**Kick-off: guarded show drone**

Companies that fly outdoor light shows want a small show drone with propeller guards, because closely spaced aircraft touch at launch and landing. They buy fleets of 100 to 500; plan for 3,000 aircraft a year.

- **Size:** their launch pads and crates have 440 × 440 mm bays, 180 mm high.
- **Take-off mass:** 850 g.
- **Flight:** 18 minutes of hover with the light at a show's average, on 135 W, keeping 20 % of the charge. Their chargers serve 11.4 V packs. Lift at full throttle at least 1.8 times the weight, for gusts.
- **Guards:** two aircraft that touch must not bring their blades together.
- **Light:** 700 lm downward, any colour plus a true white, as one even glow, in air up to 35 °C.
- **Landing:** 1.2 m/s onto flat ground, with neither blades nor light touching anything.
- **Control:** hold position within 100 mm, using the satellite corrections that the customers' ground stations send over 2.4 GHz Wi-Fi, out to 400 m.
- **Weather:** dew and showers.
- **Field work:** a pack changed in 20 seconds without tools; a propeller changed with one spanner.
- **Transport:** packs fly as freight, so under 100 Wh and passed to UN 38.3.
- **Racks:** customers' racks locate the standing aircraft by four floating pins that come down from above, 2 mm thick and 6 mm long, on its diagonals, 115 mm from the centre. Each point must be metal, stand 10 N sideways and take an M3 ring terminal for later wiring.

Factory cost should stay under 350 euros, pack included. The customers treat these as fleet stock and compare prices closely.

We have an electronics line, a machine shop and an assembly hall. Our suppliers cover composites, castings, extrusions, sheet metal, moulded, formed and printed plastics, rubber, textiles, and the usual drone motors, controllers and packs.

The designer's answer:

**Four rotors in 440 mm**

The bay sets the propeller. I want about 8 mm between blade tips and any guard bar. With 8 inch propellers each motor sits 112 mm from the centre lines, and the cage grows to at least 450 mm. That is out. With 7 inch (177.8 mm) the motors sit 99 mm from the centre lines, 280 mm apart on the diagonal, and the cage measures 426 mm.

A 6 inch propeller fits easily but costs flight time. At 9.0 N of weight, leads included, four 7 inch discs need 55 W in ideal hover. Taking 45 % through propeller, motor and controller, that is 122 W, plus 8 W for light and electronics: 130 W. A 6 inch disc needs 7/6 of the ideal power, so about 150 W. From 80 % of 51.3 Wh that gives 16 minutes, against 19 for the 7 inch.

The motors hang under the arms. Propellers on top would blow their fast wake onto the arms; below, the arms lie in the slower inflow. Thrust also presses each bell toward its base, so the shaft's retaining screw carries none of it.

For the drive I buy a 2207 outrunner of 1,500 rpm/V. Hover needs about 0.03 N m at 8,000 rpm, against 0.05 N m rated. Full throttle needs 0.08 N m at 13,000 rpm: 0.08/0.0064 = 12.5 A, plus about 1 A of idle current. A bought four-channel controller gives 30 A a channel. All four motors and the light draw about 56 A, within the 60 A plugs and the pack's 15 × 4.5 = 67.5 A.

**Frame**

Each rotor pulls 5.8 N at 140 mm. The arm is a flat bar, 8 × 4 mm, clamped between two 1.5 mm plates. Where it narrows, at 52 mm, the stress is 5.8 × 88/21.3 = 24 MPa, and from the outer bolt it bends about 0.7 mm. Landing decides the thickness. If a cell's whole 34 N came in at the motor, a 4 mm arm would give 4.1 mm and a 3 mm arm 9.8 mm; the difference would use up all of the 5 mm that I have to spare under the light.

In 7075-T6 the frame would cost less but weigh 106 g. I take woven carbon sheet, which saves 46 g, because the aircraft is over its mass. It is routed with one fibre direction along each arm, where I count on 55 GPa against the metal's 71, and needs no tooling. Knurled press nuts don't bite into it, so the bay's screws end in locknuts under the top plate. The arm's root is forked round the stack bolt, so with canopy, bay and tray off, its cell, ties and leads freed, its own bolt out and the stack bolt slackened, an arm draws out while the boards below stay in place.

**A cage that is also the undercarriage**

A single moulded cage would need a tool over 426 mm square, and one cracked bar would scrap all of it. I divide it into four cells instead. Each has a spoked web on the motor, a rim, and a basket underneath on which the aircraft stands. Webs and baskets are each one pattern. The rims need two, because their straight bars lap over and under each other along the centre lines.

Webs and baskets are PA6-GF30 for stiffness. The rims are plain PA6, because the catches that join them bend by 1.5 × 1.1 × 0.45/5² = 3 %, too much for the glass-filled grade. The basket's prongs bend by only 1.2 %, and their barbs slope so that a rib should pull free at about 15 N. That opens the way to the propeller's locknut.

The steel motor screws and the arm bolts clamp through brass sleeves, not through nylon. Each rim also has a boss against the bottom plate at the arm's bolt, so landing loads enter the frame inboard as well as at the motor.

I estimate the undercarriage at 12 N/mm; stiffer metal arms would make it 13. At 1.2 m/s and 0.91 kg it sinks about 11 mm and pushes with 135 N, or 34 N a basket.

**Pack on top, light below**

A 52 × 92 mm pack under the frame would leave its corners about 1 mm from the blade tips, and would sit where the light belongs. So the pack lies on top, in a PC-ABS V0 bay. It slides in from the tail onto a fixed plug, and a latch in the tray springs up behind it. The flight board stands on silicone grommets on the bay's roof.

Over them goes a canopy formed from 0.8 mm ABS, which also hides the Wi-Fi aerial without screening it. It is tied to the arms. The satellite antenna stands above everything at the nose, on an ASA seat. An elastic band crosses the hatch, but it does not hold the pack.

Below the frame hang the speed controller, the power board and the light board. Eight emitters (red, green, blue, white, two of each) take 12 W. Their heat passes through a silicone pad into a die-cast A380 plate, whose 36 fins stand outside the belly shell in the air drawn by the rotors. An opal polycarbonate dome blends the colours. Its lowest point is 16.3 mm above the floor.

**Leads, assembly, service**

Three motor leads run under each arm to a keyed connector, then on to the controller. Two 14 AWG leads go from the bay's plug round the nose and under the rims to the power board. The main loom passes through a sleeved slot beside the stack. Both coaxial leads have enough slack to be plugged with the canopy held 100 mm up.

Assembly starts with plates and arms, then rack fittings, motors and webs. The power board and the speed controller are soldered together and varnished on the bench, and go in as one unit. Tray, bay and flight board follow, then rims, belly shell, heat plate and light, then the canopy. Propellers go on after the spin check, and baskets after them. The pack slides in after that, and the band goes on last.

At each rack point a tapped aluminium flange carries a turned post with a 2.2 mm bore, 7 mm deep, and a ring terminal is clamped between them. A 0.8 mm glass-epoxy pad lies under the flange, and nylon screws hold it to the arm.

**Check**

The model does not yet have the changes called for under mass and weather: its cage, canopy and fittings are not yet lightened, and two boards are still bare.

- **Size:** met, 426 × 426 × 156 mm in a bay of 440 × 440 × 180.
- **Mass:** missed. Rotors 83, motor bases 70, frame 60, cage 143, boards 65, light 55, canopy, bay and fittings 112, pack 305: 893 g, before about 20 g of leads. The carbon frame recovers about half of the excess. Before release the remaining 43 g, plus the weight of the leads, has to be worked out of cage, canopy and fittings.
- **18 minutes on 135 W:** to be tested. 41 Wh/130 W is 18.9 minutes; at the full 135 W it is 18.2, with almost no margin. The pack's 11.4 V suits the chargers.
- **Lift:** to be tested. I expect about 20 N inside the cage, 2.2 times the weight.
- **Blades kept apart:** to be tested. The rim stands 8 to 24 mm outside the tips, but 13 mm above the propeller plane. It separates aircraft and is no finger guard. The flight board therefore has a gate that blocks the throttle signals at power-up and after landing, until the ground station opens it with the crew off the pad.
- **Light:** to be tested, about 850 lm expected with all eight emitters lit. One colour alone has two of them, 3 W together, and 700 lm would take 233 lm/W, which red and blue can't give. The buyer must say whether every colour needs 700 lm; if so, the board needs more emitters and a larger sink. I estimate a 35 K rise in flight, so 70 °C on a 35 °C evening. Standing still at full light it would pass 75 °C, where the flight board dims it. Open metal fins that hot can burn a hand that lifts the aircraft or changes a propeller, so the board also dims the light from the flight home on. Its limit is still to be set by touch tests that include the minutes after landing. After a landing in mid-show the crew must let the fins cool first.
- **Landing:** to be tested. About 5 mm should remain under the dome at 1.2 m/s, and at least as much between blades and ribs; near 1.8 m/s the dome grounds.
- **Position and 400 m range:** to be tested. The compass sits at the tail end of its board, but the power wiring still disturbs it. The heading error at 12 A in hover and 56 A at full throttle has to be measured, and corrected from the current reading.
- **Weather:** to be tested. The power board and the speed controller are varnished; the belly is open to air. The flight board and the light board must be varnished too, with sockets, emitters and barometer masked.
- **Pack and propeller changes:** to be tested. The latch needs 0.8 mm of play, which leaves 5.7 of the plug's 6.5 mm of pin; its heating at 56 A is still to be checked.
- **Freight:** 51 Wh meets the limit of 100 Wh; UN 38.3 is to be tested by the pack maker.
- **Rack points:** met. They lie at 115 mm, the 2.2 × 7 mm bores take the 2 × 6 mm pins, and 10 N bends the post's stud to 116 MPa, under half the 240 MPa yield of 6061-T6. Touching the carbon arms, the bare flanges would corrode in dew and live wiring would short, so pads and nylon screws insulate them. The same 10 N pulls each nylon screw with 10 × 16.8/(2 × 3.3) = 25 N, or 12 MPa, where moist nylon yields at about 50.
- **Cost:** not costed. Repeated cage cells, a formed canopy and bought drives serve it; the carbon sheet works against it. Quotes for 3,000 a year must be added up against the 350 euros.

design.py (build123d, millimetres) builds the pieces and their assembly, and ends with product, the parts list, where each made piece names the folder of its shop programs. Its other words: bodies: what moves as one, the first standing still; joins: how the copies of a body hold; joints: a tree, each at 0 in the pose drawn; cables: drawn only; order: each copy with the way it comes from, and how far; show: about six seconds of the product at work; in_place: wound, tied or threaded where it sits; yearly: how many are made in a year; spec: the ratings, loads, sizes and flows of such a product; drives: what moves each axis; balances: it walks, flies, swims or balances. Part 1 of 2:

FILE: design.py
"""Caged light-show quadcopter: 280 mm between opposite motors, 7 inch propellers under the arms."""

import functools
import math

from build123d import *


UP = (Align.CENTER, Align.CENTER, Align.MIN)
DOWN = (Align.CENTER, Align.CENTER, Align.MAX)
DRAFT = 1
RIB_DRAFT = 0.6
ROOT_R = 0.4
M2_CLEAR, M3_CLEAR = 2.2, 3.2

# Frame. U is the distance from the centre along an arm.
ARM_ANGLES = (135, 45, 315, 225)  # rotors 1 to 4
MOTOR_U = 140
ARM_TOP = 76
ARM_W = 8
ARM_T = 4
ARM_BOTTOM = ARM_TOP - ARM_T
ARM_PAD_D, ARM_PILOT_D = 26, 6
ARM_ROOT_W, ARM_ROOT_FROM, ARM_ROOT_TO, ARM_FORK_W = 12, 14, 48, 3.25
ARM_CORNER_R = 2
EAR_U, CONTACT_U = 90.5, 115
EAR_PITCH, EAR_SPAN, EAR_FLAT = 10, 14.6, 4
STACK_PITCH = 30.5  # standard square of flight stacks
STACK_U = STACK_PITCH / math.sqrt(2)
BOLT_U = 45
PLATE_T, PLATE_CORNER_R = 1.5, 5
DECK = ARM_TOP + PLATE_T
KEEL = ARM_BOTTOM - PLATE_T
TOP_PLATE = (37.5, 41, 74, -52, 10)  # half width, tail, diagonal, nose, corner radius
BOTTOM_PLATE_D, BOTTOM_FINGER_W = 57, 14
PLATE_WINDOW_D, NOSE_WINDOW, NOSE_WINDOW_Y, TAIL_NOTCH = 20, (26, 24), -34, (24, 22)
LOOM_X, LOOM_SLOT, LOOM_SLEEVE_L = -31.5, (18, 5), 12

# Motor: 2207 outrunner, four M3 on a 16 mm circle, M5 propeller stud
MOTOR_D, MOTOR_H, MOTOR_PCD = 27.9, 19.2, 16
MOTOR_BASE_D, MOTOR_BASE_T = 25, 3.5
MOTOR_TUBE_D, MOTOR_TUBE_H = 10.6, 15
STATOR_D, STATOR_H, STATOR_Z, STATOR_TEETH = 22, 7, 7, 12
MAGNETS, MAGNET_T, AIR_GAP = 14, 1.6, 0.25
RING_FROM, RING_TO = 5, 16
BEARING_BORE, BEARING_D, BEARING_W, BEARING_RACE_D = 4, 9, 4, 6  # 684ZZ
BEARING_Z = (1.5, MOTOR_TUBE_H - BEARING_W)
STUD_D, STUD_L, SEAT_D = 5, 15, 11
PROP_NUT_FLANGE_D = 11.8

# Propeller 7 x 4.2
PROP_D = 177.8
BLADE_TIP = [(-7, 5.5), (-1.6, 2.6), (0, -2.8), (-4, -2.3), (-12, -4)]  # outline of the tip, from the leading edge round to the trailing one
PROP_HUB_D, PROP_HUB_H, PROP_BORE = 13, 7, 5.05
PROP_BAND, PROP_CORE_D, PROP_CORE_DEPTH = 2.8, 1.6, 2.7
PROP_Z = ARM_BOTTOM - MOTOR_H - PROP_HUB_H / 2
PROP_ANGLES = (71, -1.5, 48, 13)
BLADE_CAMBER = 0.035
BLADE_EDGE = 0.3  # the trailing edge
AEROFOIL = [(0, 0), (0.015, 0.35), (0.08, 0.72), (0.3, 1), (0.65, 0.65), (1, 0)]  # share of the chord, share of the thickness
BLADE = [  # radius, leading edge, trailing edge, thickness, blade angle
    (3, 4.4, -4.6, 3.2, 15), (11, 6.5, -6.8, 2.6, 23), (19, 8, -8, 2.2, 26), (27, 8.8, -8.3, 2, 26), (35, 9, -8, 1.8, 24), (43, 8.9, -7.4, 1.6, 21.5),
    (51, 8.6, -6.6, 1.4, 19), (59, 8.1, -5.7, 1.2, 16.5), (67, 7.3, -4.8, 1, 14.5), (75, 6.3, -3.9, 0.85, 13), (83, 5.1, -3.2, 0.7, 11.5),
    (91, 3.8, -3, 0.6, 10.5)]

# Guard rim: a circle that touches both centre lines and runs on along them
RIM_R, RIM_Z, RIM_W, RIM_H, RIM_EDGE_R = 105.5, 62, 3.6, 3.6, 0.8
CELL_U = RIM_R * math.sqrt(2)
RIM_FULL_ANGLE, LAP_ANGLE, LAP_H = 122, 118, 3
BAR_FROM, CHORD_U, CHORD_L = 38, 33, 28  # the four chords frame the light
SOCKET_R, SOCKET_W, SOCKET_H = 105, 5, 8
SOCKETS = {-90.5: 26, -30: 28, 30: 28, 90.5: 26}  # angle: length
SLOT_L, SLOT_W = 22.4, 2.3
CATCH_X = (52, 82, 102.5)
CATCH_T, CATCH_W, CATCH_BARB, CATCH_HEAD = 1.1, 1.2, 0.45, 1.5
LEDGE_L, LEDGE_W, LEDGE_H = 2, 2.4, 1.8  # lengthens the catch, which then bends by 3 %
CATCH_SLOT_L, CATCH_SLOT_W, CATCH_WINDOW_L = 4.5, 1.5, 1.4
SNAP_PLAY = 0.2
RIM_BOSS_D, RIM_BOSS_H, RIM_LINK_W = 8.5, KEEL - RIM_Z, 3.6  # each rim's seat on the bottom plate, round the arm's bolt

# Guard web
HUB_D, HUB_H, HUB_WALL = 28, 10, 1.5
HUB_BOSS_D, HUB_BORE, HUB_RIB_T = 4.4, 2.2, 1.1
HUB_FLOOR, HUB_PILOT_H = 3, 1.5
LIMITER_D = 4.5  # motor screws and arm bolts clamp through these sleeves, not through nylon
SPOKE_W, SPOKE_H, SPOKE_ROOT_H, SPOKE_END = 2.6, 4.5, 8, 4.4
SPOKE_FALL_L, SPOKE_FALL, SPOKE_BEND_R, SPOKE_NOSE_R = 26, 13.5, 50, 6
BAR_EDGE_R, BLEND_R = 0.7, 2
CROSSBAR_R, CROSSBAR_H = 66, 3.4
WEB_FOOT = RIM_Z + SOCKET_H / 2 - ARM_TOP
FORK_T, FORK_LEG, FORK_RISE, FORK_BARB, FORK_TIP = 2, 1.6, 4.5, 1, 3

# Guard basket
BASKET_W, BASKET_H = 3.5, 3.5
BASKET_RIBS = [  # corner of the floor, its socket and the place along the slot, knee (along, high), height of the elbow
    ((2, -39.5), (-90.5, -3), (25, 12), 45), ((39, -19), (-30, -2), (23, 12), 46), ((39, 19), (30, 2), (23, 12), 46),
    ((2, 39.5), (90.5, 3), (25, 12), 45), ((-36.5, 0), None, (48, 15), 44)]
NECK_L, NECK_H = 4.8, 3.4  # a rib reaches out under its socket
TONGUE_T, TONGUE_H, TONGUE_SHOULDER = 1.9, 7.6, 1.8
# Two prongs flank each tongue. They bend by 1.2 %, and their barbs slope, so that a pull of about 15 N frees a rib
PRONG_SPAN, PRONG_T, PRONG_L, PRONG_BARB, PRONG_PLAY, PRONG_HOLD_ANGLE = 6.2, 0.9, 9, 0.6, 0.1, 55
GUIDE_T, GUIDE_TOP, GUIDE_LEAD = 1.8, 1.4, 1.1  # two cross walls lead the prongs in, and the barbs catch on top of them
EYE_U = CHORD_U + 3.2  # the fifth rib's socket under the arm

# Contact fitting on each arm, just inboard of the motor
FLANGE_L, FLANGE_W, FLANGE_BOSS_D, FLANGE_T, FLANGE_R = 14.6, 6.6, 8.6, 3.04, 2.2
PAD_T = 0.8  # insulates the flange from the carbon arm, and keeps the post's stud out of it
LUG_T, LUG_RING_D, LUG_BARREL_D, LUG_BARREL_L, LUG_RISE = 0.8, 6.4, 3.2, 6, 30
POST_D, POST_H, POST_COLLAR_D, POST_COLLAR_H = 5.4, 13, 6.8, 5
POST_BORE, POST_BORE_DEPTH, POST_CHAMFER = 2.2, 7, 0.3
POST_STUD_D, POST_STUD_L, POST_RELIEF_D, POST_RELIEF_L = 3, 4.4, 2.3, 0.8

# Cable ties 2.5 wide
TIE_W, TIE_T, TIE_HEAD, TIE_TOOTH = 2.5, 1, (4.6, 4.6, 3.6), 0.8
TIP_TIE_U = 123
ROOT_TIE_U = (60, 60, 64, 64)
MOTOR_LEAD_D = 1.8
MR30_W, MR30_H, MR30_L, MR30_NOSE, MR30_PITCH = 11.9, 5.2, 20, 5, 3.5  # three-pole motor connector, mated
MR30_U, MR30_Z = 76.5, ARM_BOTTOM - MR30_H / 2  # under the canopy's tab

# Canopy. A plan is: half width, tail, diagonal (x - y of the tapered sides), nose, corner radius.
CANOPY_T = 0.8
CANOPY_Z, LEDGE_Z, CROWN_Z = 73, 123, 129
CANOPY_FOOT, CANOPY_LEDGE = (41, 47, 85, -68, 16), (32.5, 37, 74.5, -65, 12)
CROWN_FOOT, CROWN_TOP = (24.5, 28, 64, -52.5, 10), (19.5, 23, 60, -50, 8)
SHOULDER_R, CROWN_R, CROWN_ROOT_R = 6, 3, 2
PANEL_W, PANEL_FROM, PANEL_TO, PANEL_DEPTH, PANEL_BANK = 28, -41.5, 15, 1.5, 3
BUMP_Y, BUMP_L, BUMP_W, BUMP_H = -15.5, 9, 6.5, 1.8
BRIM = 1
TAB_W, TAB_TO, TAB_STEP_U, TAB_STEP = 13, 79.5, 68, 1.7
HATCH_W, HATCH_FROM, HATCH_TO, HATCH_R = 54, 79.5, 116.5, 3.5
HATCH_DIP = 4.3  # under the latch
BAND_Z, BAND_W, BAND_T = 83, 14, 1.4
BAND_RIBS, BAND_RIB_H = 240, 0.3

# Antenna and its seat
ANTENNA_Y, ANTENNA_D, ANTENNA_TOP_D, ANTENNA_H = -56.5, 28, 26.5, 23.5
SEAT_H, SEAT_WALL, BEAD_ARC = 3.5, 1.5, 220
SEAT_HALF = [(4.5, -16), (17.6, -11.8), (17.6, 6.5), (6, 15.2)]
SEAT_DISH_D, SEAT_FOOT_D, COAX_HOLE = 26, 5.4, 3
SEAT_SCREWS = [(-4, -46.5), (4, -46.5)]
AERIAL = (40, 10, 0.4)
AERIAL_Z = 108

# Battery and its bay
PACK_W, PACK_L, PACK_H, PACK_TAIL = 52, 92, 35, 39  # 51 Wh in cells of 50 x 78 x 33, which is 400 Wh/l
PACK_TAPER = 9  # the nose holds only the sockets and the protection board
BUTTON_D, BUTTON_AT, CHARGE_SOCKET, CHARGE_Z = 7, (16, 26), (13.5, 4.5, 6), 24
PACK_NOSE = PACK_TAIL - PACK_L
PULL_W, PULL_L, PULL_T = 15, 13, 1.5
TRAY_L, TRAY_H, TRAY_WALL, TRAY_RIB, TRAY_POCKET_D = 80, 2.9, 1, 0.9, 6.2
TRAY_TABS_Y, TRAY_TAB_W, TRAY_TAB_T = (-23, 23), 5, 1.2
LATCH_W, LATCH_T, LATCH_SLIT, LATCH_HOOK = 14, 2, 1.2, 2
LATCH_ROOT, LATCH_END = (STACK_PITCH + TRAY_RIB) / 2, PACK_TAIL + 6
LATCH_PLAY = 0.8  # room behind the pack, which drags the tray forward on the bolt heads as it goes in
GRIP_W, GRIP_PITCH = 10, 32
PACK_Z = DECK + TRAY_H
BAY_WALL, BAY_PLAY, BAY_TAIL = 1.5, 0.3, 33
BAY_H = TRAY_H + PACK_H + BAY_PLAY + BAY_WALL
BAY_SCREWS = [(x, y) for x in (-32.5, 32.5) for y in (-14, 14)]
BAY_EAR_W, BAY_EAR_T = 8, 2
BAY_WINDOW, BAY_WINDOW_Y = (34, 18), (-19.5, 3.5)
PLUG_Z, PLUG_BODY, PLUG_FLANGE = 89.5, (15.8, 8.2), (27, 12, 2.5)  # XT60E-M panel plug
PLUG_SCREW_PITCH, PLUG_PIN_PITCH, PLUG_PIN_D, PLUG_NOSE, PLUG_BACK = 21, 7.2, 3.8, 7.5, 5.5
PLUG_WALL, PLUG_PIN_L, PLUG_LEAD_IN = 0.8, 6.5, 0.7
BAY_NOSE = PACK_NOSE - PLUG_FLANGE[2]

# Flight board on its grommets
FLIGHT_W, FLIGHT_L, FLIGHT_T, FLIGHT_Y = 42, 64, 1.2, -8
FLIGHT_HOLES = [(x, y) for x in (-15.5, 15.5) for y in (-26.5, 26.5)]
FLIGHT_NOTCH = (6, 16)
GROMMET_D, GROMMET_HOLE, GROMMET_BORE, GROMMET_LIP = 8, 6, 4.6, 1.5
GROMMET_H = FLIGHT_T + 2 * GROMMET_LIP
PEDESTAL_H, FLIGHT_PILOT, FLIGHT_PILOT_DEPTH = 1.7, 1.75, 6.6
GROMMET_Z = DECK + BAY_H + PEDESTAL_H
FLIGHT_Z = GROMMET_Z + GROMMET_LIP
GNSS_SOCKET, RADIO_SOCKET = (0, -28.5), (6, 27)

# Stack and light under the frame
BOARD_T, LOCKNUT_H = 1.6, 4
ESC_W, ESC_TAB = 39, (18, 6)
SPACER_D, SPACER_L, PILLAR_L = 6, 16, 10
POWER_D, LIGHT_D = 52, 51.5
HEAT_D, HEAT_T, THERMAL_T, WASHER_T = 66, 2, 0.5, 0.5
FIN_FROM, FIN_TO, FIN_H, FIN_T, FIN_DRAFT, HEAT_LUG_W = 30, 41.5, 10.5, 1.65, 1.6, 9
FIN_ANGLES = (4, 12, 20, 28, 36, 54, 62, 70, 78)  # in each quadrant; the gaps pass the basket's rib and the shell's boss
ESC_Z = KEEL - LOCKNUT_H - BOARD_T
POWER_Z = ESC_Z - SPACER_L - BOARD_T
HEAT_Z = POWER_Z - PILLAR_L - HEAT_T
LIGHT_Z = HEAT_Z - THERMAL_T
POWER_TOP = POWER_Z + BOARD_T
POWER_PAD_X, POWER_PAD_Y, LEAD_HOLE, POWER_LEAD_D = 4.4, 21.5, 2.7, 3.4
INLET_Y, INLET_MOUTH, INLET_L, INLET_GRIP_L = -12.5, 16.35, 18.2, 13  # XT60PW-M on the board: its pins, pins to mouth, length; the cable half
LOOM_SOCKET_X, ESC_SOCKET_X = -10.5, 17
LIGHT_SOCKET_X, LIGHT_WINDOW = 19, (7, 15)
BELLY_D, BELLY_WALL = 57, 1.4
BELLY_H = KEEL - HEAT_Z - HEAT_T - 0.8
VENT_W, VENT_H = 24, 8
BELLY_NOTCH_H, BELLY_NOTCHES = 11, {0: 14, 45: 18, 90: 12, 135: 18}  # angle: width
LUG_Y, BELLY_BOSS_D, BELLY_BOSS_H, BELLY_PILOT = 33, 6.4, 10, 2.4
DOME_WALL, DOME_R, DOME_H, DOME_LUG_T = 1.4, 16, 19, 2


def slope(degrees):
    return math.tan(math.radians(degrees))


def polar(radius, degrees):
    return Vector(radius, 0).rotate(Axis.Z, degrees)


def heading(start, end):
    """The place at start whose x axis points at end."""
    way = Vector(end) - Vector(start)
    return Pos(start) * Rot(0, 0, math.degrees(math.atan2(way.Y, way.X)))


def both_sides(half):
    return [*half, *[(-x, y) for x, y in reversed(half)]]


def level_edges(part, z):
    return part.edges().filter_by(lambda e: all(abs((e @ s).Z - z) < 0.001 for s in (0, 0.5, 1)))


def plan(sizes, z=0, inset=0):
    """The body's outline: square at the tail, tapered at the nose."""
    half, tail, diagonal, nose, radius = (v - inset * k for v, k in zip(sizes, (1, 1, math.sqrt(2), -1, 1)))
    with BuildSketch(Plane.XY.offset(z)) as outline:
        Polygon(*both_sides([(diagonal + nose, nose), (half, half - diagonal), (half, tail)]), align=None)
        fillet(outline.vertices(), radius)
    return outline.sketch


STACK = [(x * STACK_PITCH / 2, y * STACK_PITCH / 2) for x in (-1, 1) for y in (-1, 1)]
ARM_BOLTS = [tuple(polar(BOLT_U, a))[:2] for a in ARM_ANGLES]
MOTOR_HOLES = [tuple(polar(MOTOR_PCD / 2, a))[:2] for a in (45, 135, 225, 315)]
EAR_HOLES = [(u, side * EAR_PITCH / 2) for u in (EAR_U, CONTACT_U) for side in (-1, 1)]
LUGS = [(0, -LUG_Y), (0, LUG_Y)]


# ---------------------------------------------------------------- frame

def make_arm():
    flank = (EAR_SPAN - ARM_W) / 2
    with BuildPart() as arm:
        with BuildSketch() as outline:
            edge = [(ARM_ROOT_FROM, ARM_ROOT_W / 2), (ARM_ROOT_TO, ARM_ROOT_W / 2), (ARM_ROOT_TO + 4, ARM_W / 2)]
            for u in (EAR_U, CONTACT_U):
                edge += [(u - EAR_FLAT / 2 - flank, ARM_W / 2), (u - EAR_FLAT / 2, EAR_SPAN / 2),
                         (u + EAR_FLAT / 2, EAR_SPAN / 2), (u + EAR_FLAT / 2 + flank, ARM_W / 2)]
            edge.append((MOTOR_U, ARM_W / 2))
            Polygon(*[(u, -v) for u, v in edge], *reversed(edge), align=None)
            with Locations((MOTOR_U, 0)):
                Circle(ARM_PAD_D / 2)
            fillet(outline.vertices().filter_by(lambda v: v.X < MOTOR_U), ARM_CORNER_R)
            # The root is forked round the stack bolt: with its own bolt out, the arm draws out and the boards stay
            SlotCenterToCenter(2 * STACK_U, ARM_FORK_W, mode=Mode.SUBTRACT)
            fillet(outline.vertices().filter_by(lambda v: v.X < ARM_ROOT_FROM + 0.1 and abs(v.Y) < ARM_FORK_W), 1)
        extrude(amount=ARM_T)
        with Locations((BOLT_U, 0), (CONTACT_U, 0), *[(MOTOR_U + x, y) for x, y in MOTOR_HOLES]):
            Hole(M3_CLEAR / 2)
        with Locations(*EAR_HOLES):
            Hole(M2_CLEAR / 2)
        with Locations((MOTOR_U, 0)):
            Hole(ARM_PILOT_D / 2)
    return arm.part


def make_top_plate():
    blank = plan(TOP_PLATE)
    with BuildPart() as plate:
        with BuildSketch() as outline:
            add(blank)
            with Locations((0, TOP_PLATE[1])):  # the pack's latch dips into this notch
                RectangleRounded(TAIL_NOTCH[0], 2 * TAIL_NOTCH[1], PLATE_CORNER_R, mode=Mode.SUBTRACT)
            fillet(outline.vertices().group_by(Axis.Y)[-1].filter_by(lambda v: abs(v.X) < TAIL_NOTCH[0]), ARM_CORNER_R)
            Circle(PLATE_WINDOW_D / 2, mode=Mode.SUBTRACT)
            with Locations((0, NOSE_WINDOW_Y)):
                RectangleRounded(*NOSE_WINDOW, PLATE_CORNER_R, mode=Mode.SUBTRACT)
            with Locations((LOOM_X, 0)):
                SlotOverall(*LOOM_SLOT, rotation=90, mode=Mode.SUBTRACT)
        extrude(amount=PLATE_T)
        with Locations(*STACK, *ARM_BOLTS, *BAY_SCREWS):
            Hole(M3_CLEAR / 2)
    return plate.part


def make_bottom_plate():
    with BuildPart() as plate:
        with BuildSketch() as outline:
            Circle(BOTTOM_PLATE_D / 2)
            for angle in ARM_ANGLES[:2]:
                SlotCenterToCenter(2 * BOLT_U, BOTTOM_FINGER_W, rotation=angle)
            roots = outline.vertices().filter_by(lambda v: abs(v.Y) > 1 and math.hypot(v.X, v.Y) < BOTTOM_PLATE_D / 2 + 0.1)
            fillet(roots, PLATE_CORNER_R)
            Circle(PLATE_WINDOW_D / 2, mode=Mode.SUBTRACT)
        extrude(amount=PLATE_T)
        with Locations(*STACK, *ARM_BOLTS):
            Hole(M3_CLEAR / 2)
    return plate.part


def drilled_flange(thickness, middle_d, ear_d):
    with BuildPart() as flange:
        with BuildSketch() as outline:
            RectangleRounded(FLANGE_W, FLANGE_L, FLANGE_R)
            Circle(FLANGE_BOSS_D / 2)
            fillet(outline.vertices().filter_by(lambda v: 1 < abs(v.Y) < FLANGE_BOSS_D / 2), FLANGE_R)
        extrude(amount=thickness)
        Hole(middle_d / 2)
        with GridLocations(0, EAR_PITCH, 1, 2):
            Hole(ear_d / 2)
    return flange.part


def make_contact_flange():
    return drilled_flange(FLANGE_T, POST_STUD_D, 2)  # M3 and M2


def make_contact_pad():
    return drilled_flange(PAD_T, M3_CLEAR, M2_CLEAR)


def make_contact_post():
    with BuildPart() as post:
        Cylinder(POST_COLLAR_D / 2, POST_COLLAR_H, align=UP)
        chamfer(post.edges().sort_by(Axis.Z)[-1], POST_CHAMFER)
        Cylinder(POST_D / 2, POST_H, align=UP)
        chamfer(post.edges().sort_by(Axis.Z)[-1], POST_CHAMFER)
        Cylinder(POST_RELIEF_D / 2, POST_RELIEF_L, align=DOWN)
        with Locations((0, 0, -POST_RELIEF_L)):
            Cylinder(POST_STUD_D / 2, POST_STUD_L - POST_RELIEF_L, align=DOWN)
        chamfer(post.edges().sort_by(Axis.Z)[0], POST_CHAMFER)
        with Locations((0, 0, POST_H)):
            Hole(POST_BORE / 2, POST_BORE_DEPTH)
    return post.part


# ---------------------------------------------------------------- cage

def drafted_bar(side_view, width, widest_z, narrows, crest=None):
    """A bar in the XZ plane that narrows upward (1) or downward (-1) from its widest level, rounded along its crest."""
    reach = 80
    with BuildPart() as bar:
        extrude(Plane.XZ * side_view, amount=width, both=True)
        with BuildSketch(Plane.YZ):
            half = [(width / 2, widest_z), (width / 2 - reach * slope(RIB_DRAFT), widest_z + narrows * reach)]
            Polygon(*both_sides(half[::narrows]), align=None)
        extrude(amount=2 * RIM_R, both=True, mode=Mode.INTERSECT)
        if crest:
            on_crest = lambda e: abs((e @ 0.5).Y) > 0.1 and crest.distance_to(((e @ 0.5).X, (e @ 0.5).Z, 0)) < 0.01
            fillet(bar.edges().filter_by(on_crest), BAR_EDGE_R)
    return bar.part


def bent_line(points, radii):
    """A line through points, with a radius at each bend."""
    with BuildLine() as bent:
        FilletPolyline(*points, radius=radii)
    return bent.wire()


def socket_place(angle):
    """A socket of the rim, seen from the motor's axis."""
    return Pos(CELL_U - MOTOR_U, 0) * Rot(0, 0, angle) * Pos(SOCKET_R, 0)


def spoke_crest(length, inset=0):
    """The top edge of a spoke, or a line so far inside it."""
    end, top = length + SPOKE_END / 2 - inset, HUB_H - inset
    bends = [(length - SPOKE_FALL_L - 0.23 * inset, top), (end - 0.15, HUB_H - SPOKE_FALL - 0.63 * inset)]
    return bent_line([(HUB_D / 2 - 1, top), *bends, (end, WEB_FOOT)], [SPOKE_BEND_R - inset, SPOKE_NOSE_R - inset])


def spoke(length):
    crest, end, belly = spoke_crest(length), length - SPOKE_END / 2, HUB_H - SPOKE_H
    under = bent_line([(HUB_D / 2 - 1, HUB_H - SPOKE_ROOT_H), (CROSSBAR_R - 10, belly), (length - SPOKE_FALL_L - 1, belly),
                       (end - 0.1, WEB_FOOT + 4), (end, WEB_FOOT)], [SPOKE_BEND_R, SPOKE_BEND_R - SPOKE_H, 2])
    with BuildSketch() as side_view:
        with BuildLine():
            add([crest, under])
            Line(crest @ 0, under @ 0)
            Line(crest @ 1, under @ 1)
        make_face()
    return drafted_bar(side_view.sketch, SPOKE_W, HUB_H, -1, crest)


def fork_crest():
    """The top of a spoke's fork, from barb to barb."""
    leg, catch, hip = SLOT_L / 2 - SNAP_PLAY, WEB_FOOT - SOCKET_H - SNAP_PLAY, WEB_FOOT - 2
    with BuildLine() as crest:
        Polyline((-leg - FORK_BARB, catch), (-leg, catch), (0.15 - leg, hip))
        ThreePointArc((0.15 - leg, hip), (0, WEB_FOOT + FORK_RISE), (leg - 0.15, hip))
        Polyline((leg - 0.15, hip), (leg, catch), (leg + FORK_BARB, catch))
    return crest.wire()


def fork():
    """Two sprung legs that pass through a socket of the rim and catch under it."""
    leg, catch, hip = SLOT_L / 2 - SNAP_PLAY, WEB_FOOT - SOCKET_H - SNAP_PLAY, WEB_FOOT - 2.6
    inner, crest = leg - FORK_LEG - 0.15, fork_crest()
    with BuildSketch() as side_view:
        with BuildLine():
            add(crest)
            for s in (-1, 1):
                Polyline((s * (leg + FORK_BARB), catch), (s * (leg + FORK_BARB - 0.05), catch - 0.5), (s * (leg - 0.5), catch - FORK_TIP),
                         (s * (leg - FORK_LEG + 0.1), catch - FORK_TIP), (s * inner, hip))
            ThreePointArc((-inner, hip), (0, WEB_FOOT + FORK_RISE - 2.6), (inner, hip))
        make_face()
    return drafted_bar(side_view.sketch, FORK_T, WEB_FOOT + FORK_RISE + 1, -1)


def crossbar(length):
    top = HUB_H - 0.1
    with BuildSketch() as side_view:
        with Locations((length / 2, top - CROSSBAR_H / 2)):
            Rectangle(length, CROSSBAR_H)
    return drafted_bar(side_view.sketch, SPOKE_W, HUB_H, -1, Edge.make_line((0, top), (length, top)))


def blend(at, toward, hub=0):
    """The rounded corners where bars leave a point, or a hub of that diameter, toward other points."""
    reach = hub / 2 + 3 * BLEND_R
    with BuildPart() as corners:
        with BuildSketch(Plane((at.X, at.Y, HUB_H - BAR_EDGE_R / 2))) as star:
            with Locations(*[heading((0, 0, 0), point - at) for point in toward]):
                Rectangle(reach, SPOKE_W - 0.4, align=(Align.MIN, Align.CENTER))
            if hub:
                Circle(hub / 2 - 0.2)
            fillet(star.vertices().filter_by(lambda v: math.hypot(v.X, v.Y) < reach), BLEND_R)
            if hub:
                Circle(hub / 2 - 1, mode=Mode.SUBTRACT)
        extrude(amount=BAR_EDGE_R - CROSSBAR_H)
    return corners.part


def make_guard_web():
    """Origin on the motor's axis, on the arm's top face."""
    ends = [socket_place(angle) for angle in SOCKETS]
    knots = [end.position.normalized() * CROSSBAR_R for end in ends]
    with BuildPart() as web:
        with BuildSketch(Plane.XY.offset(HUB_H)):
            Circle(HUB_D / 2)
        extrude(amount=-HUB_H, taper=DRAFT)
        with BuildSketch(Plane.XY.offset(HUB_H)):  # three ribs part the cup
            Circle(HUB_D / 2 - HUB_WALL)
            Circle(HUB_BOSS_D / 2, mode=Mode.SUBTRACT)
            Rectangle(HUB_RIB_T, HUB_D, mode=Mode.SUBTRACT)
            Rectangle(HUB_D, HUB_RIB_T, align=(Align.MIN, Align.CENTER), mode=Mode.SUBTRACT)
            offset(amount=-1)  # in and out again, which rounds the corners
            offset(amount=1)
        extrude(amount=HUB_FLOOR - HUB_H, taper=DRAFT, mode=Mode.SUBTRACT)
        fillet(level_edges(web, HUB_FLOOR), ROOT_R)
        Cone(ARM_PILOT_D / 2 - 0.4, ARM_PILOT_D / 2 - 0.1, HUB_PILOT_H, align=DOWN)
        Hole(HUB_BORE / 2)
        with Locations((0, 0, -HUB_PILOT_H)):
            Cone(HUB_BORE / 2 + 0.15, HUB_BORE / 2, HUB_H, align=UP, mode=Mode.SUBTRACT)
        with Locations(*MOTOR_HOLES[0::2]):
            Hole(M3_CLEAR / 2 + 0.05)
        with Locations(*MOTOR_HOLES[1::2]):
            Hole(LIMITER_D / 2)
        for end in ends:
            add(heading((0, 0, 0), end.position) * spoke(end.position.length))
            add(end * Rot(0, 0, 90) * fork())
        for a, b in zip(knots, knots[1:]):
            add(heading(a, b) * crossbar((b - a).length))
        add(blend(Vector(), knots, HUB_D))
        for n, knot in enumerate(knots):
            add(blend(knot, [Vector(), 2 * knot, *[other for k, other in enumerate(knots) if abs(k - n) == 1]]))
    return web.part


def tongue_place(socket):
    """Where a tongue of the basket enters the rim; x points out of the cell."""
    return Rot(0, 0, socket[0]) * Pos(SOCKET_R, socket[1]) if socket else Rot(0, 0, 180) * Pos(CELL_U - EYE_U, 0)


def basket_ribs():
    """For each rib of the basket: its place, and its length to the tongue, neck, knee and elbow."""
    for corner, socket, knee, elbow in BASKET_RIBS:
        tongue = tongue_place(socket).position
        yield heading(Vector(corner), tongue), ((tongue - Vector(corner)).length, NECK_L if socket else 0, knee, elbow)


def catch_places():
    """The catches on a rim's two straight bars; the barbs of the outer ones face outward, the inner one's inward."""
    return [Pos(-CELL_U, 0) * Rot(0, 0, side * 45) * Pos(x, 0) * Rot(0, 0, 180 * (x == CATCH_X[0])) for side in (-1, 1) for x in CATCH_X]


def guides():
    """The two cross walls of a slot between which the basket's prongs pass; they flare toward the mouth."""
    near, foot = PRONG_SPAN / 2 + PRONG_PLAY, -SOCKET_H / 2
    far = near + GUIDE_T
    with BuildPart() as walls:
        with BuildSketch(Plane.YZ):
            Polygon((near + GUIDE_LEAD, foot), (far - 0.06, foot), (far, 0), (far - 0.02, GUIDE_TOP), (near + 0.02, GUIDE_TOP), (near, 0), align=None)
            mirror(about=Plane.YZ)
        extrude(amount=SLOT_W / 2 + 0.3, both=True)
    return walls.part


def guard_rim(side):
    """Origin at the cell's centre. The straight bars lie above (1) or below (-1) the middle plane, and lap the neighbours'."""
    corners = [polar(RIM_R, 135), polar(BAR_FROM, 45) - Vector(CELL_U, 0), Vector(CHORD_U - CELL_U, CHORD_L / 2)]
    tongues = [tongue_place(rib[1]) for rib in BASKET_RIBS]
    eye, eye_l, boss = tongues[-1], PRONG_SPAN + 2 * (PRONG_PLAY + GUIDE_LEAD), Pos(BOLT_U - CELL_U, 0)
    with BuildPart() as rim:
        with BuildSketch(Plane.XZ.rotated((0, 0, -RIM_FULL_ANGLE))) as section:
            with Locations((RIM_R, 0)):
                Polygon(*both_sides([(RIM_W / 2 - 0.2, -RIM_H / 2), (RIM_W / 2 - 0.1, 0), (RIM_W / 2 - 0.2, RIM_H / 2)]), align=None)
            fillet(section.vertices().filter_by(lambda v: abs(v.Y) > 1), RIM_EDGE_R)
        revolve(axis=Axis.Z, revolution_arc=2 * RIM_FULL_ANGLE)
        with BuildLine() as lap:
            CenterArc((0, 0), RIM_R, LAP_ANGLE, 135 - LAP_ANGLE)
            FilletPolyline(*corners, *[(c.X, -c.Y) for c in reversed(corners)], radius=5)
            CenterArc((0, 0), RIM_R, 225, 135 - LAP_ANGLE)
        with BuildSketch(Plane.XZ.rotated((0, 0, LAP_ANGLE))) as section:
            with Locations((RIM_R, 0)):
                Polygon(*both_sides([(RIM_W / 2, 0), (RIM_W / 2 - 0.05, side * LAP_H)][::side]), align=None)
            fillet(section.vertices().filter_by(lambda v: abs(v.Y) > 1), RIM_EDGE_R / 2)
        sweep(path=lap.wire())
        with BuildSketch():
            for angle, length in SOCKETS.items():
                with PolarLocations(SOCKET_R, 1, angle):
                    Rectangle(SOCKET_W, length)
            with Locations(eye):
                Rectangle(SOCKET_W, eye_l + SOCKET_W - SLOT_W)
        extrude(amount=SOCKET_H / 2, both=True, taper=DRAFT)
        with BuildSketch():
            for angle in SOCKETS:
                with PolarLocations(SOCKET_R, 1, angle):
                    Rectangle(SLOT_W, SLOT_L)
            with Locations(eye):
                Rectangle(SLOT_W, eye_l)
        extrude(amount=SOCKET_H / 2, both=True, taper=-DRAFT, mode=Mode.SUBTRACT)
        for tongue in tongues:
            add(tongue * guides())
        with BuildSketch():  # the boss bears on the bottom plate, and the arm's bolt holds it there
            with Locations(boss):
                Circle(RIM_BOSS_D / 2)
        extrude(amount=RIM_BOSS_H, taper=RIB_DRAFT)
        with BuildSketch():
            with Locations(boss):
                Rectangle(BOLT_U - EYE_U - SOCKET_W / 2 + 0.5, RIM_LINK_W, align=(Align.MAX, Align.CENTER))
        extrude(amount=SOCKET_H / 2, taper=DRAFT)
        with Locations(boss):
            Hole(LIMITER_D / 2)
    return rim.part


def make_upper_rim():
    with BuildPart() as rim:
        add(guard_rim(1))
        with BuildSketch(Plane.XY.offset(LAP_H)):
            with Locations(*[place * Pos(LEDGE_L / 2, 0) for place in catch_places()]):
                Rectangle(LEDGE_L, LEDGE_W)
        extrude(amount=LEDGE_H, taper=3 * DRAFT)
        with BuildSketch():
            with Locations(*[place * Pos(SNAP_PLAY - CATCH_SLOT_L / 2, 0) for place in catch_places()]):
                Rectangle(CATCH_SLOT_L, CATCH_SLOT_W)
        extrude(amount=LAP_H + LEDGE_H, taper=-RIB_DRAFT, mode=Mode.SUBTRACT)
    return rim.part


def make_lower_rim():
    under = LAP_H + LEDGE_H + SNAP_PLAY
    with BuildPart() as catch:
        with BuildSketch(Plane.XZ):
            Polygon((-CATCH_T - 0.1, 0), (0, 0), (0, under), (CATCH_BARB + SNAP_PLAY, under), (CATCH_BARB + SNAP_PLAY, under + 0.2),
                    (-0.2, under + CATCH_HEAD), (-CATCH_T, under + CATCH_HEAD), align=None)
        extrude(amount=CATCH_W / 2, both=True)
    with BuildPart() as rim:
        add(guard_rim(-1))
        with Locations(*catch_places()):
            add(catch.part)
            Box(CATCH_WINDOW_L, CATCH_SLOT_W, LAP_H, align=(Align.MIN, Align.CENTER, Align.MAX), mode=Mode.SUBTRACT)  # frees the barb
    return rim.part


def rib_underside(length, neck, knee, elbow):
    """The outer edge of a basket rib, from the floor to the root of its tongue."""
    face, stop = length + TONGUE_T / 2, RIM_Z - SOCKET_H / 2
    bends = [((knee[0] + 0.8, knee[1] - BASKET_H / 2), 10), ((face - neck - 0.3, elbow - 1), 8)]
    if neck:
        bends += [((face - neck - 0.15, stop - NECK_H - 1.5), 1.5), ((face - 0.1, stop - NECK_H), 1.5)]
    return bent_line([(1, 0), *[at for at, _ in bends], (face, stop - NECK_H + 1.4)], [radius for _, radius in bends])


def basket_rib(length, neck, knee, elbow):
    back, stop = length - TONGUE_T / 2, RIM_Z - SOCKET_H / 2
    under, heel, tip = rib_underside(length, neck, knee, elbow), back - neck - TONGUE_SHOULDER, stop + TONGUE_H
    crest = bent_line([(0, BASKET_H - 0.4), (knee[0] - 0.8, knee[1] + BASKET_H / 2), (heel - 0.2, elbow + 0.5), (heel, stop)], [7, 5])
    with BuildSketch() as side_view:
        with BuildLine():
            add([crest, under])
            Polyline(crest @ 0, (0, 0), (1, 0))
            Polyline(under @ 1, (back + TONGUE_T - 0.1, tip - 1.5), (length + 0.4, tip), (length - 0.4, tip), (back + 0.1, tip - 1.5), (back, stop), crest @ 1)
        make_face()
    return drafted_bar(side_view.sketch, BASKET_W, 0, 1, crest)


def prong_underside():
    """The outer edge of a pair of prongs and their yoke, from barb to barb."""
    half, yoke, ledge = PRONG_SPAN / 2, RIM_Z - SOCKET_H / 2 - NECK_H, RIM_Z + GUIDE_TOP
    with BuildLine() as edge:
        Polyline(*both_sides([(half + PRONG_BARB, ledge + PRONG_BARB / slope(PRONG_HOLD_ANGLE)), (half, ledge), (half - 0.08, yoke + 1), (1.5, yoke - 0.6)]))
    return edge.wire()


def prongs():
    under, inner, tip = prong_underside(), PRONG_SPAN / 2 - PRONG_T, RIM_Z - SOCKET_H / 2 + TONGUE_H
    barb, root = under @ 0, tip - PRONG_L
    with BuildSketch() as side_view:
        with BuildLine():
            add(under)
            Polyline(*both_sides([(barb.X, barb.Y), (barb.X - 0.02, barb.Y + 0.2), (inner + 0.7, tip), (inner + 0.05, tip), (inner - 0.08, root)]))
        make_face()
        fillet(side_view.vertices().filter_by(lambda v: abs(v.Y - root) < 0.001), ROOT_R)
    return drafted_bar(side_view.sketch, TONGUE_T + 0.2, root - NECK_H, 1)


def floor_blends(floor):
    """The rounded corners where the ribs leave the basket's floor."""
    reach = 3 * BLEND_R
    with BuildPart() as corners:
        with BuildSketch() as star:
            offset(floor, BASKET_W / 2 - 0.2, kind=Kind.INTERSECTION, mode=Mode.ADD)
            with Locations(*[place for place, _ in basket_ribs()]):
                Rectangle(reach, BASKET_W - 0.4, align=(Align.MIN, Align.CENTER))
            fillet(star.vertices().filter_by(lambda v: floor.distance_to(v) < BASKET_W), 2.5 * BLEND_R)
            add(floor, mode=Mode.SUBTRACT)
        extrude(amount=BASKET_H - BAR_EDGE_R)
        for place, sizes in basket_ribs():
            under = rib_underside(*sizes)
            with BuildSketch(Plane(place * Plane.XZ.location)):
                Polygon(under @ 0, (2 * reach, 0), under @ 0 + (under % 0) * 2 * reach, align=None)
            extrude(amount=reach, both=True, mode=Mode.SUBTRACT)
    return corners.part


def make_guard_basket():
    """Origin on the floor, under the cell's centre."""
    with BuildPart() as basket:
        with BuildSketch():
            line = Polygon(*[rib[0] for rib in BASKET_RIBS], align=None, mode=Mode.PRIVATE)
            offset(line, BASKET_W / 2, mode=Mode.ADD)
        extrude(amount=BASKET_H, taper=2 * DRAFT)
        with BuildSketch() as opening:
            offset(line, -BASKET_W / 2, mode=Mode.ADD)
            fillet(opening.vertices(), 3)
        extrude(amount=BASKET_H, taper=-2 * DRAFT, mode=Mode.SUBTRACT)
        fillet(basket.edges().group_by(Axis.Z)[-1], BAR_EDGE_R)
        add(floor_blends(line))
        for place, sizes in basket_ribs():
            add(place * basket_rib(*sizes))
        for rib in BASKET_RIBS:
            add(tongue_place(rib[1]) * Rot(0, 0, 90) * prongs())
    return basket.part


# ---------------------------------------------------------------- propellers

def camber_line(row, hand, shares):
    """Points on a blade section's middle line, at shares of the chord from the leading edge."""
    radius, lead, trail, _, angle = row
    places = [(lead + (trail - lead) * s, 4 * BLADE_CAMBER * (lead - trail) * s * (1 - s)) for s in shares]
    return [Vector(radius, hand * y, y * slope(angle) + arch) for y, arch in places]


def blade_section(row, hand):
    shares, fullness = zip(*AEROFOIL)
    middle = camber_line(row, hand, shares)
    square = Vector(0, 0, 1).rotate(Axis.X, hand * row[4])
    halves = [square * (row[3] * f + BLADE_EDGE * s ** 2) / 2 for s, f in zip(shares, fullness)]
    back, face = ([p + h * way for p, h in zip(middle, halves)] for way in (1, -1))
    steps = [math.sqrt(s) for s in shares]  # one curve runs round the nose
    skin = Edge.make_spline([*back[::-1], *face[1:]], parameters=[1 - s for s in steps[::-1]] + [1 + s for s in steps[1:]])
    return Wire([skin, Edge.make_line(face[-1], back[-1])])


def propeller(hand):
    """hand: 1 turns anticlockwise seen from above, -1 clockwise."""
    tip = PROP_D / 2
    lead, shoulder, hook, waist, trail = [(tip + r, hand * y) for r, y in BLADE_TIP]
    with BuildPart() as blade:
        add(Solid.make_loft([blade_section(row, hand) for row in BLADE]))
        with BuildSketch():  # the hooked tip
            with BuildLine():
                ThreePointArc(lead, shoulder, hook)
                ThreePointArc(hook, waist, trail)
                Polyline(trail, (tip + 5, -10 * hand), (tip + 5, 10 * hand), lead)
            make_face()
        extrude(amount=PROP_HUB_H, both=True, mode=Mode.SUBTRACT)
    with BuildPart() as prop:
        with BuildSketch(Plane.YZ):
            rim, top = PROP_HUB_D / 2, PROP_HUB_H / 2
            Polygon((0, -top), (rim - 0.1, -top), (rim, -PROP_BAND / 2), (rim, PROP_BAND / 2), (rim - 0.1, top), (0, top), align=None)
        revolve(axis=Axis.Z)
        with PolarLocations(0, 2):
            add(blade.part)
        Hole(PROP_BORE / 2)
        chamfer(prop.edges().filter_by(GeomType.CIRCLE).filter_by(lambda e: e.radius < PROP_BORE), 0.3)
        with Locations(Pos(0, 0, top), Pos(0, 0, -top) * Rot(180, 0, 0)):  # the hub is cored from both faces
            with PolarLocations((PROP_HUB_D + PROP_BORE) / 4, 6):
                Cylinder(PROP_CORE_D / 2, PROP_CORE_DEPTH, align=DOWN, mode=Mode.SUBTRACT)
    return prop.part


def make_propeller_ccw():
    return propeller(1)


def make_propeller_cw():
    return propeller(-1)


# ---------------------------------------------------------------- canopy and antenna

def between(low, high, z0, z1, z):
    return [a + (b - a) * (z - z0) / (z1 - z0) for a, b in zip(low, high)]


def wall_plan(z):
    return between(CANOPY_FOOT, CANOPY_LEDGE, CANOPY_Z, LEDGE_Z, z)


def canopy_tab(inset):
    """The channel that lies over an arm, with a step near its root."""
    top, half = ARM_TOP - CANOPY_Z + CANOPY_T - inset, ARM_W / 2 + 0.3 + CANOPY_T - inset
    with BuildPart() as tab:
        with BuildSketch(Plane.XZ):
            step = TAB_STEP_U - inset / 2
            Polygon((BOLT_U, 0), (TAB_TO + 5, 0), (TAB_TO + 4, top), (step + 1, top), (step - 1, top + TAB_STEP), (BOLT_U, top + TAB_STEP), align=None)
        extrude(amount=TAB_W, both=True)
        with BuildSketch(Plane.YZ):
            Polygon(*both_sides([(half + 0.4, 0), (half - 0.4, 6)]), align=None)
        extrude(amount=2 * TAB_TO, mode=Mode.INTERSECT)
    return tab.part


@functools.cache
def canopy_skin(inset):
    """The canopy as a solid, from its foot upward: its outside at inset 0, the forming tool at CANOPY_T."""
    ledge, crown = LEDGE_Z - CANOPY_Z - inset, CROWN_Z - CANOPY_Z - inset
    floor, panel_l, panel_y = crown - PANEL_DEPTH, PANEL_TO - PANEL_FROM, (PANEL_TO + PANEL_FROM) / 2
    with BuildPart() as skin:
        loft([plan(CANOPY_FOOT, 0, inset), plan(wall_plan(LEDGE_Z - inset), ledge, inset)], ruled=True)
        fillet(level_edges(skin, ledge), SHOULDER_R - inset)
        root = plan(CROWN_FOOT, ledge, inset / 2)
        loft([root, plan(CROWN_TOP, crown, inset / 2)], ruled=True)
        fillet(level_edges(skin, crown), CROWN_R - inset)
        fillet(level_edges(skin, ledge).filter_by(lambda e: root.distance_to(e @ 0.5) < 0.01), CROWN_ROOT_R + inset)
        for z, less in ((crown, 0), (floor, 2 * PANEL_BANK)):
            with BuildSketch(Plane((0, panel_y, z))):
                RectangleRounded(PANEL_W - less + inset / 2, panel_l - less + inset / 2, 5 - less / 2)
        loft(ruled=True, mode=Mode.SUBTRACT)
        in_panel = lambda e: abs((e @ 0.5).X) < PANEL_W / 2 + 1 and abs((e @ 0.5).Y - panel_y) < panel_l / 2 + 1
        fillet(level_edges(skin, crown).filter_by(in_panel), CROWN_R - inset)
        fillet(level_edges(skin, floor).filter_by(in_panel), CROWN_ROOT_R + inset)
        with BuildSketch(Plane((0, BUMP_Y, floor))):
            RectangleRounded(BUMP_L - inset, BUMP_W - inset, 2.6 - inset / 2)
        extrude(amount=BUMP_H, taper=30)
        fillet(level_edges(skin, floor + BUMP_H), 1.5 - inset)
        tab = canopy_tab(inset)
        with PolarLocations(0, 4, 45):
            add(tab)
    return skin.part


def canopy_trim():
    """The line along which the formed sheet is cut."""
    brim = plan(CANOPY_FOOT, inset=-BRIM)
    with BuildSketch() as outline:
        add(brim)
        for angle in ARM_ANGLES[:2]:
            Rectangle(2 * TAB_TO, TAB_W, rotation=angle)
        beside_tab = lambda v: abs(abs(abs(v.X) - abs(v.Y)) / math.sqrt(2) - TAB_W / 2) < 0.001 and math.hypot(v.X, v.Y) < TAB_STEP_U
        fillet(outline.vertices().filter_by(beside_tab), 1.6)
    return outline.sketch


def hatch():
    """The battery's opening in the tail; heights are from the canopy's foot."""
    sill = HATCH_FROM - CANOPY_Z
    with BuildSketch() as outline:
        Polygon(*both_sides([(LATCH_W / 2 + 2, sill - HATCH_DIP), (LATCH_W / 2 + 2 + HATCH_DIP, sill), (HATCH_W / 2, sill),
                             (HATCH_W / 2, HATCH_TO - CANOPY_Z)]), align=None)
        fillet(outline.vertices(), HATCH_R)
    return outline.sketch


def make_canopy():
    trim, opening = canopy_trim(), Plane.XZ.offset(-BAY_TAIL + 5) * hatch()
    with BuildPart() as canopy:
        add(canopy_skin(0))
        extrude(trim, amount=CANOPY_T)
        add(canopy_skin(CANOPY_T), mode=Mode.SUBTRACT)
        with PolarLocations(TAB_TO + 5, 4, 45):
            Box(10, 2 * TAB_W, 20, mode=Mode.SUBTRACT)
        extrude(opening, amount=25, dir=(0, 1, 0), mode=Mode.SUBTRACT)
        with Locations(*SEAT_SCREWS):
            Hole(M2_CLEAR / 2)
        with Locations((0, ANTENNA_Y)):
            Hole(COAX_HOLE / 2)
    return canopy.part


def make_antenna_seat():
    """Origin on the canopy's crown, under the antenna's axis."""
    with BuildPart() as seat:
        with BuildSketch() as outline:
            Polygon(*both_sides(SEAT_HALF), align=None)
            fillet(outline.vertices(), 1)
        extrude(amount=SEAT_H, taper=2 * DRAFT)
        chamfer(seat.edges().group_by(Axis.Z)[-1], 0.3)
        with Locations((0, 0, SEAT_WALL)):  # the dish takes the screw heads
            Cone(SEAT_DISH_D / 2, SEAT_DISH_D / 2 + 0.1, SEAT_H - SEAT_WALL, align=UP, mode=Mode.SUBTRACT)
        Cone(SEAT_FOOT_D / 2, SEAT_FOOT_D / 2 + 0.2, CROWN_Z - LEDGE_Z - 0.1, align=DOWN)  # props the seat on the canopy's ledge
        with Locations((0, 0, SEAT_WALL)):
            Cone(COAX_HOLE / 2, COAX_HOLE / 2 + 0.1, CROWN_Z - LEDGE_Z + SEAT_WALL, align=DOWN, mode=Mode.SUBTRACT)
        fillet(level_edges(seat, 0).filter_by(lambda e: e.is_closed), ROOT_R)
        with Locations(*[(x, y - ANTENNA_Y) for x, y in SEAT_SCREWS]):
            Hole(M2_CLEAR / 2)
    return seat.part


def make_antenna():
    with BuildPart() as antenna:
        Cone(ANTENNA_D / 2, ANTENNA_TOP_D / 2, ANTENNA_H, align=UP)
        fillet(antenna.edges().sort_by(Axis.Z)[-1], 1.2)
        with BuildSketch(Plane((1, 0, ANTENNA_H))):  # drop-shaped hollow round a button
            Circle(4.5)
            Polygon((-7.6, -0.8), polar(4.5, 240), polar(4.5, 132), align=None)
            Circle(2.6, mode=Mode.SUBTRACT)
        extrude(amount=-1.2, mode=Mode.SUBTRACT)
        fillet(level_edges(antenna, ANTENNA_H).filter_by(lambda e: e.length < ANTENNA_D), 0.4)
    return antenna.part


def make_adhesive_bead():
    with BuildPart() as bead:
        with BuildSketch(Plane.XZ.rotated((0, 0, 270 - BEAD_ARC / 2))):
            lean = (ANTENNA_D - ANTENNA_TOP_D) / 2 / ANTENNA_H
            with BuildLine():
                toe, top = (ANTENNA_D / 2 + 1, 0), (ANTENNA_D / 2 - 2 * lean, 2)
                Polyline(top, (ANTENNA_D / 2, 0), toe)
                RadiusArc(toe, top, -2.5)
            make_face()
        revolve(axis=Axis.Z, revolution_arc=BEAD_ARC)
    return bead.part

def ribbed(outline):
    """An outline with the band's ribs cut into it."""
    edge, count = outline.face().outer_wire(), 2 * BAND_RIBS
    points = [(edge @ (k / count), (edge % (k / count)).cross(Vector(0, 0, 1))) for k in range(count)]
    return Face(Wire.make_polygon([at - way * math.copysign(BAND_RIB_H, way.dot(at)) * (k % 2) for k, (at, way) in enumerate(points)]))


def make_band():
    with BuildPart() as band:
        loft([ribbed(plan(wall_plan(BAND_Z + z), z, -BAND_T)) for z in (0, BAND_W)], ruled=True)
        loft([plan(wall_plan(BAND_Z + z), z) for z in (0, BAND_W)], ruled=True, mode=Mode.SUBTRACT)
    return band.part


def make_aerial():
    with BuildPart() as aerial:
        Box(*AERIAL, align=UP)
    return aerial.part


def cable_tie(half):
    """A tie drawn round the outline whose right half is given; the origin is on the arm's top face."""
    with BuildPart() as tie:
        with BuildSketch(Plane.YZ):
            bundle = Polygon(*both_sides(half), align=None)
            offset(amount=TIE_T)
            add(bundle, mode=Mode.SUBTRACT)
        extrude(amount=TIE_W / 2, both=True)
        with Locations((0, -1, half[-1][1] + TIE_T)), GridLocations(0, TIE_TOOTH, 1, 7):
            Box(TIE_W - 1, TIE_TOOTH / 2, TIE_T / 2, mode=Mode.SUBTRACT)
        with BuildPart(Pos(0, 4.2, half[-1][1] + TIE_HEAD[2] / 2)) as head:
            Box(*TIE_HEAD)
            fillet(head.edges(), 0.7)
            with Locations((0, TIE_HEAD[1] / 2, 0.3)):
                Box(TIE_W + 0.4, 2, TIE_T + 0.4, mode=Mode.SUBTRACT)
    return tie.part


def make_tip_tie():
    return cable_tie([(1.5 * MOTOR_LEAD_D, -ARM_T - MOTOR_LEAD_D - 0.2), (ARM_W / 2, -ARM_T), (ARM_W / 2, 0)])


def make_root_tie():
    brim = CANOPY_Z - ARM_TOP
    under = MR30_Z - ARM_TOP - MOTOR_LEAD_D / 2 - 0.1
    # The tie draws the thin brim of the tab in against the arm; the brim is drawn unbent
    return cable_tie([(ARM_W / 2 + 0.5, under), (ARM_W / 2, -ARM_T), (TAB_W / 2, brim),
                      (TAB_W / 2, brim + CANOPY_T), (ARM_W / 2 + CANOPY_T, TAB_STEP + CANOPY_T)])


# ---------------------------------------------------------------- battery bay

def bay_room(grow=0):
    """The room for the pack, open at the tail; grown by the wall it is the bay's outside."""
    high = BAY_H - BAY_WALL + grow
    half, nose = PACK_W / 2 + BAY_PLAY + grow, BAY_NOSE - grow
    with BuildPart() as room:
        with BuildSketch(Plane.XZ.offset(-nose)):
            Polygon(*both_sides([(half + high * slope(DRAFT), 0), (half, high)]), align=None)
        extrude(amount=nose - BAY_TAIL)
        draft(room.faces().sort_by(Axis.Y)[0], Plane.XY.offset(PLUG_Z - DECK), DRAFT)
        draft(room.faces().sort_by(Axis.Y)[-1], Plane.XY, 3 * DRAFT)
        corners = room.edges().filter_by(lambda e: 1 < (e @ 0.5).Z < high - 1 and (e @ 0.5).Y < 0)
        chamfer(corners, PACK_TAPER + 1.8 + grow * (2 - math.sqrt(2)))  # the taper leads the pack's nose to the plug
        fillet(room.edges().filter_by(lambda e: (e @ 0.5).Z > 1 and (e @ 0.5).Y < 0), 1 + grow)
    return room.part


PLUG_PLACE = Pos(0, BAY_NOSE, PLUG_Z - DECK) * Rot(-90 - DRAFT, 0, 0)  # on the bay's end wall, z toward the pack


def plug_holes():
    """The cut-out of the XT60E-M plug."""
    with BuildSketch() as holes:
        RectangleRounded(PLUG_BODY[0] + 0.4, PLUG_BODY[1] + 0.4, 1)
        with GridLocations(PLUG_SCREW_PITCH, 0, 2, 1):
            Circle(1.35)
    return PLUG_PLACE * holes.sketch


def make_battery_bay():
    posts = [(x, y + FLIGHT_Y, BAY_H) for x, y in FLIGHT_HOLES]
    with BuildPart() as bay:
        add(bay_room(BAY_WALL))
        with BuildSketch():
            with Locations(*[(0, y) for _, y in BAY_SCREWS[:2]]):
                SlotCenterToCenter(2 * BAY_SCREWS[-1][0], BAY_EAR_W)
        extrude(amount=BAY_EAR_T, taper=DRAFT)
        add(bay_room(), mode=Mode.SUBTRACT)
        add(tray_tabs(BAY_PLAY), mode=Mode.SUBTRACT)
        with Locations(*posts):
            Cone(GROMMET_D / 2 - 0.4, GROMMET_D / 2 - 0.5, PEDESTAL_H, align=UP)
            Cone(GROMMET_BORE / 2, GROMMET_BORE / 2 - 0.06, PEDESTAL_H + GROMMET_H, align=UP)
            with Locations((0, 0, PEDESTAL_H + GROMMET_H)):
                Cone(FLIGHT_PILOT / 2 - 0.06, FLIGHT_PILOT / 2, FLIGHT_PILOT_DEPTH, align=DOWN, mode=Mode.SUBTRACT)
        with Locations(*BAY_SCREWS):
            Hole(M3_CLEAR / 2 + 0.1)
        with BuildSketch(Plane.XY.offset(BAY_H)):
            with Locations(*[(0, y) for y in BAY_WINDOW_Y]):
                RectangleRounded(*BAY_WINDOW, 4)
        extrude(amount=-BAY_WALL, mode=Mode.SUBTRACT)
        extrude(plug_holes(), amount=2 * BAY_WALL, dir=(0, 1, 0), both=True, mode=Mode.SUBTRACT)
    return bay.part


def tray_outline(inset=0):
    with BuildSketch() as outline:
        with Locations((0, PACK_TAIL - 1 - TRAY_L / 2)):
            RectangleRounded(PACK_W + 1 - 2 * inset, TRAY_L - 2 * inset, 3 - inset)
    return outline.sketch


def tray_tabs(play=0):
    """The tray's tabs; with play, their notches in the foot of the bay's walls."""
    with BuildPart() as tabs:
        with Locations(*[(0, y) for y in TRAY_TABS_Y]):
            Box(PACK_W + 2 * (BAY_WALL + 2 * BAY_PLAY + 5 * play), TRAY_TAB_W + 2 * play, TRAY_TAB_T + play, align=UP)
    return tabs.part


def make_battery_tray():
    """A ribbed deck over the stack bolts, on which the pack slides. Their heads locate it, and the bay holds its tabs down."""
    outline, hollow = tray_outline(), tray_outline(TRAY_WALL)
    with BuildPart() as tray:
        extrude(outline, amount=TRAY_H, taper=DRAFT)
        chamfer(level_edges(tray, TRAY_H), 0.4)
        add(tray_tabs())
        with BuildSketch():
            add(hollow)
            with Locations(*STACK[::3]):
                Rectangle(TRAY_RIB, 2 * PACK_L, mode=Mode.SUBTRACT)
                Rectangle(2 * PACK_W, TRAY_RIB, mode=Mode.SUBTRACT)
            with Locations(*STACK):
                Circle(TRAY_POCKET_D / 2 + TRAY_RIB, mode=Mode.SUBTRACT)
            offset(amount=-1)  # in and out again, which rounds the corners
            offset(amount=1)
            with Locations(*STACK):
                Circle(TRAY_POCKET_D / 2)
        extrude(amount=TRAY_H - TRAY_WALL, mode=Mode.SUBTRACT)
        fillet(level_edges(tray, TRAY_H - TRAY_WALL), ROOT_R)
        with Locations((0, LATCH_ROOT + 1)):
            Box(LATCH_W + 2 * LATCH_SLIT, TRAY_L, TRAY_H, align=(Align.CENTER, Align.MIN, Align.MIN), mode=Mode.SUBTRACT)
        with BuildSketch(Plane.YZ):  # the latch springs up behind the pack once it is home; a fingertip presses its end down
            under, hook, top = TRAY_H - LATCH_T, PACK_TAIL + LATCH_PLAY, TRAY_H + LATCH_HOOK
            Polygon((LATCH_ROOT - 0.1, under), (hook + 1.4, under), (hook + 1.8, under + 1.4), (LATCH_END - 1, under), (LATCH_END, under),
                    (LATCH_END, TRAY_H - 0.2), (hook + 1.5, top), (hook, top), (hook, TRAY_H), (LATCH_ROOT - 0.1, TRAY_H), align=None)
        extrude(amount=LATCH_W / 2, both=True)
    return tray.part


def xt60_nose(length):
    """The end of an XT60 socket that enters the plug's shroud, from its face along z."""
    with BuildPart() as nose:
        with BuildSketch():
            RectangleRounded(*[size - 2 * PLUG_WALL - 0.2 for size in PLUG_BODY], 1)
        extrude(amount=length)
        chamfer(level_edges(nose, 0), PLUG_LEAD_IN)
        with GridLocations(PLUG_PIN_PITCH, 0, 2, 1):
            Cylinder(PLUG_PIN_D / 2, PLUG_PIN_L + 0.5, align=UP, mode=Mode.SUBTRACT)
        chamfer(level_edges(nose, 0).filter_by(lambda e: e.is_closed), 0.3)
    return nose.part


def make_battery():
    """Origin on its underside, on the aircraft's axis."""
    with BuildPart() as pack:
        with Locations((0, PACK_TAIL - PACK_L / 2)):
            Box(PACK_W, PACK_L, PACK_H, align=UP)
        fillet(pack.edges().filter_by(Axis.Y), 3)
        chamfer(pack.faces().sort_by(Axis.Y)[0].edges(), 0.8)
        chamfer(pack.faces().sort_by(Axis.Y)[-1].edges(), 0.3)  # small, for the latch bears on this edge
        with BuildSketch():
            with Locations((-PACK_W / 2, PACK_NOSE), (PACK_W / 2, PACK_NOSE)):
                RegularPolygon(PACK_TAPER, 4)
        extrude(amount=PACK_H, mode=Mode.SUBTRACT)
        with BuildSketch(Plane.XZ.offset(-PACK_TAIL)):  # the power button, which switches the pack's output
            with Locations(BUTTON_AT):
                Circle(BUTTON_D / 2 + 0.5)
                Circle(BUTTON_D / 2, mode=Mode.SUBTRACT)
        extrude(amount=0.5, mode=Mode.SUBTRACT)
        with BuildSketch(Plane.XZ.offset(-PACK_NOSE)):  # five-way JST XH socket: cell taps and thermistor, for the charger
            with Locations((0, CHARGE_Z)):
                Rectangle(*CHARGE_SOCKET[:2])
        extrude(amount=-CHARGE_SOCKET[2], mode=Mode.SUBTRACT)
        with BuildSketch(*[Plane.YZ.offset(side * GRIP_PITCH / 2) for side in (-1, 1)]):  # two grips carry the band; the latch lies between them
            low, high = BAND_Z, BAND_Z + BAND_W
            Polygon((PACK_TAIL, low - PACK_Z), (wall_plan(low)[1], low - PACK_Z), (wall_plan(high)[1], high - PACK_Z), (PACK_TAIL, high - PACK_Z), align=None)
        extrude(amount=GRIP_W / 2, both=True)
        socket = Plane(Pos(0, 0, DECK - PACK_Z) * PLUG_PLACE)
        with BuildSketch(socket):  # room for the plug's flange and the tips of its screws
            RectangleRounded(PLUG_FLANGE[0] + 1.5, PLUG_FLANGE[1] + 1, 2)
        extrude(amount=PLUG_FLANGE[2] + 1.2, mode=Mode.SUBTRACT)
        with BuildSketch(socket):  # the XT60 socket stands in this well, flush with the nose
            RectangleRounded(PLUG_BODY[0] + 2, PLUG_BODY[1] + 2, 1.5)
        extrude(amount=PLUG_FLANGE[2] + PLUG_NOSE + 0.5, mode=Mode.SUBTRACT)
        add(socket.offset(PLUG_FLANGE[2]) * xt60_nose(PLUG_NOSE + 1))
    return pack.part


def make_pull_loop():
    """A loop of ribbon, folded flat on the pack's tail, that draws it off the plug."""
    with BuildPart() as loop:
        with BuildSketch(Plane.YZ):
            RectangleRounded(PULL_T, PULL_L, 0.7, align=(Align.MIN, Align.MIN))
            offset(amount=-0.4, mode=Mode.SUBTRACT)
        extrude(amount=PULL_W / 2, both=True)
    return loop.part
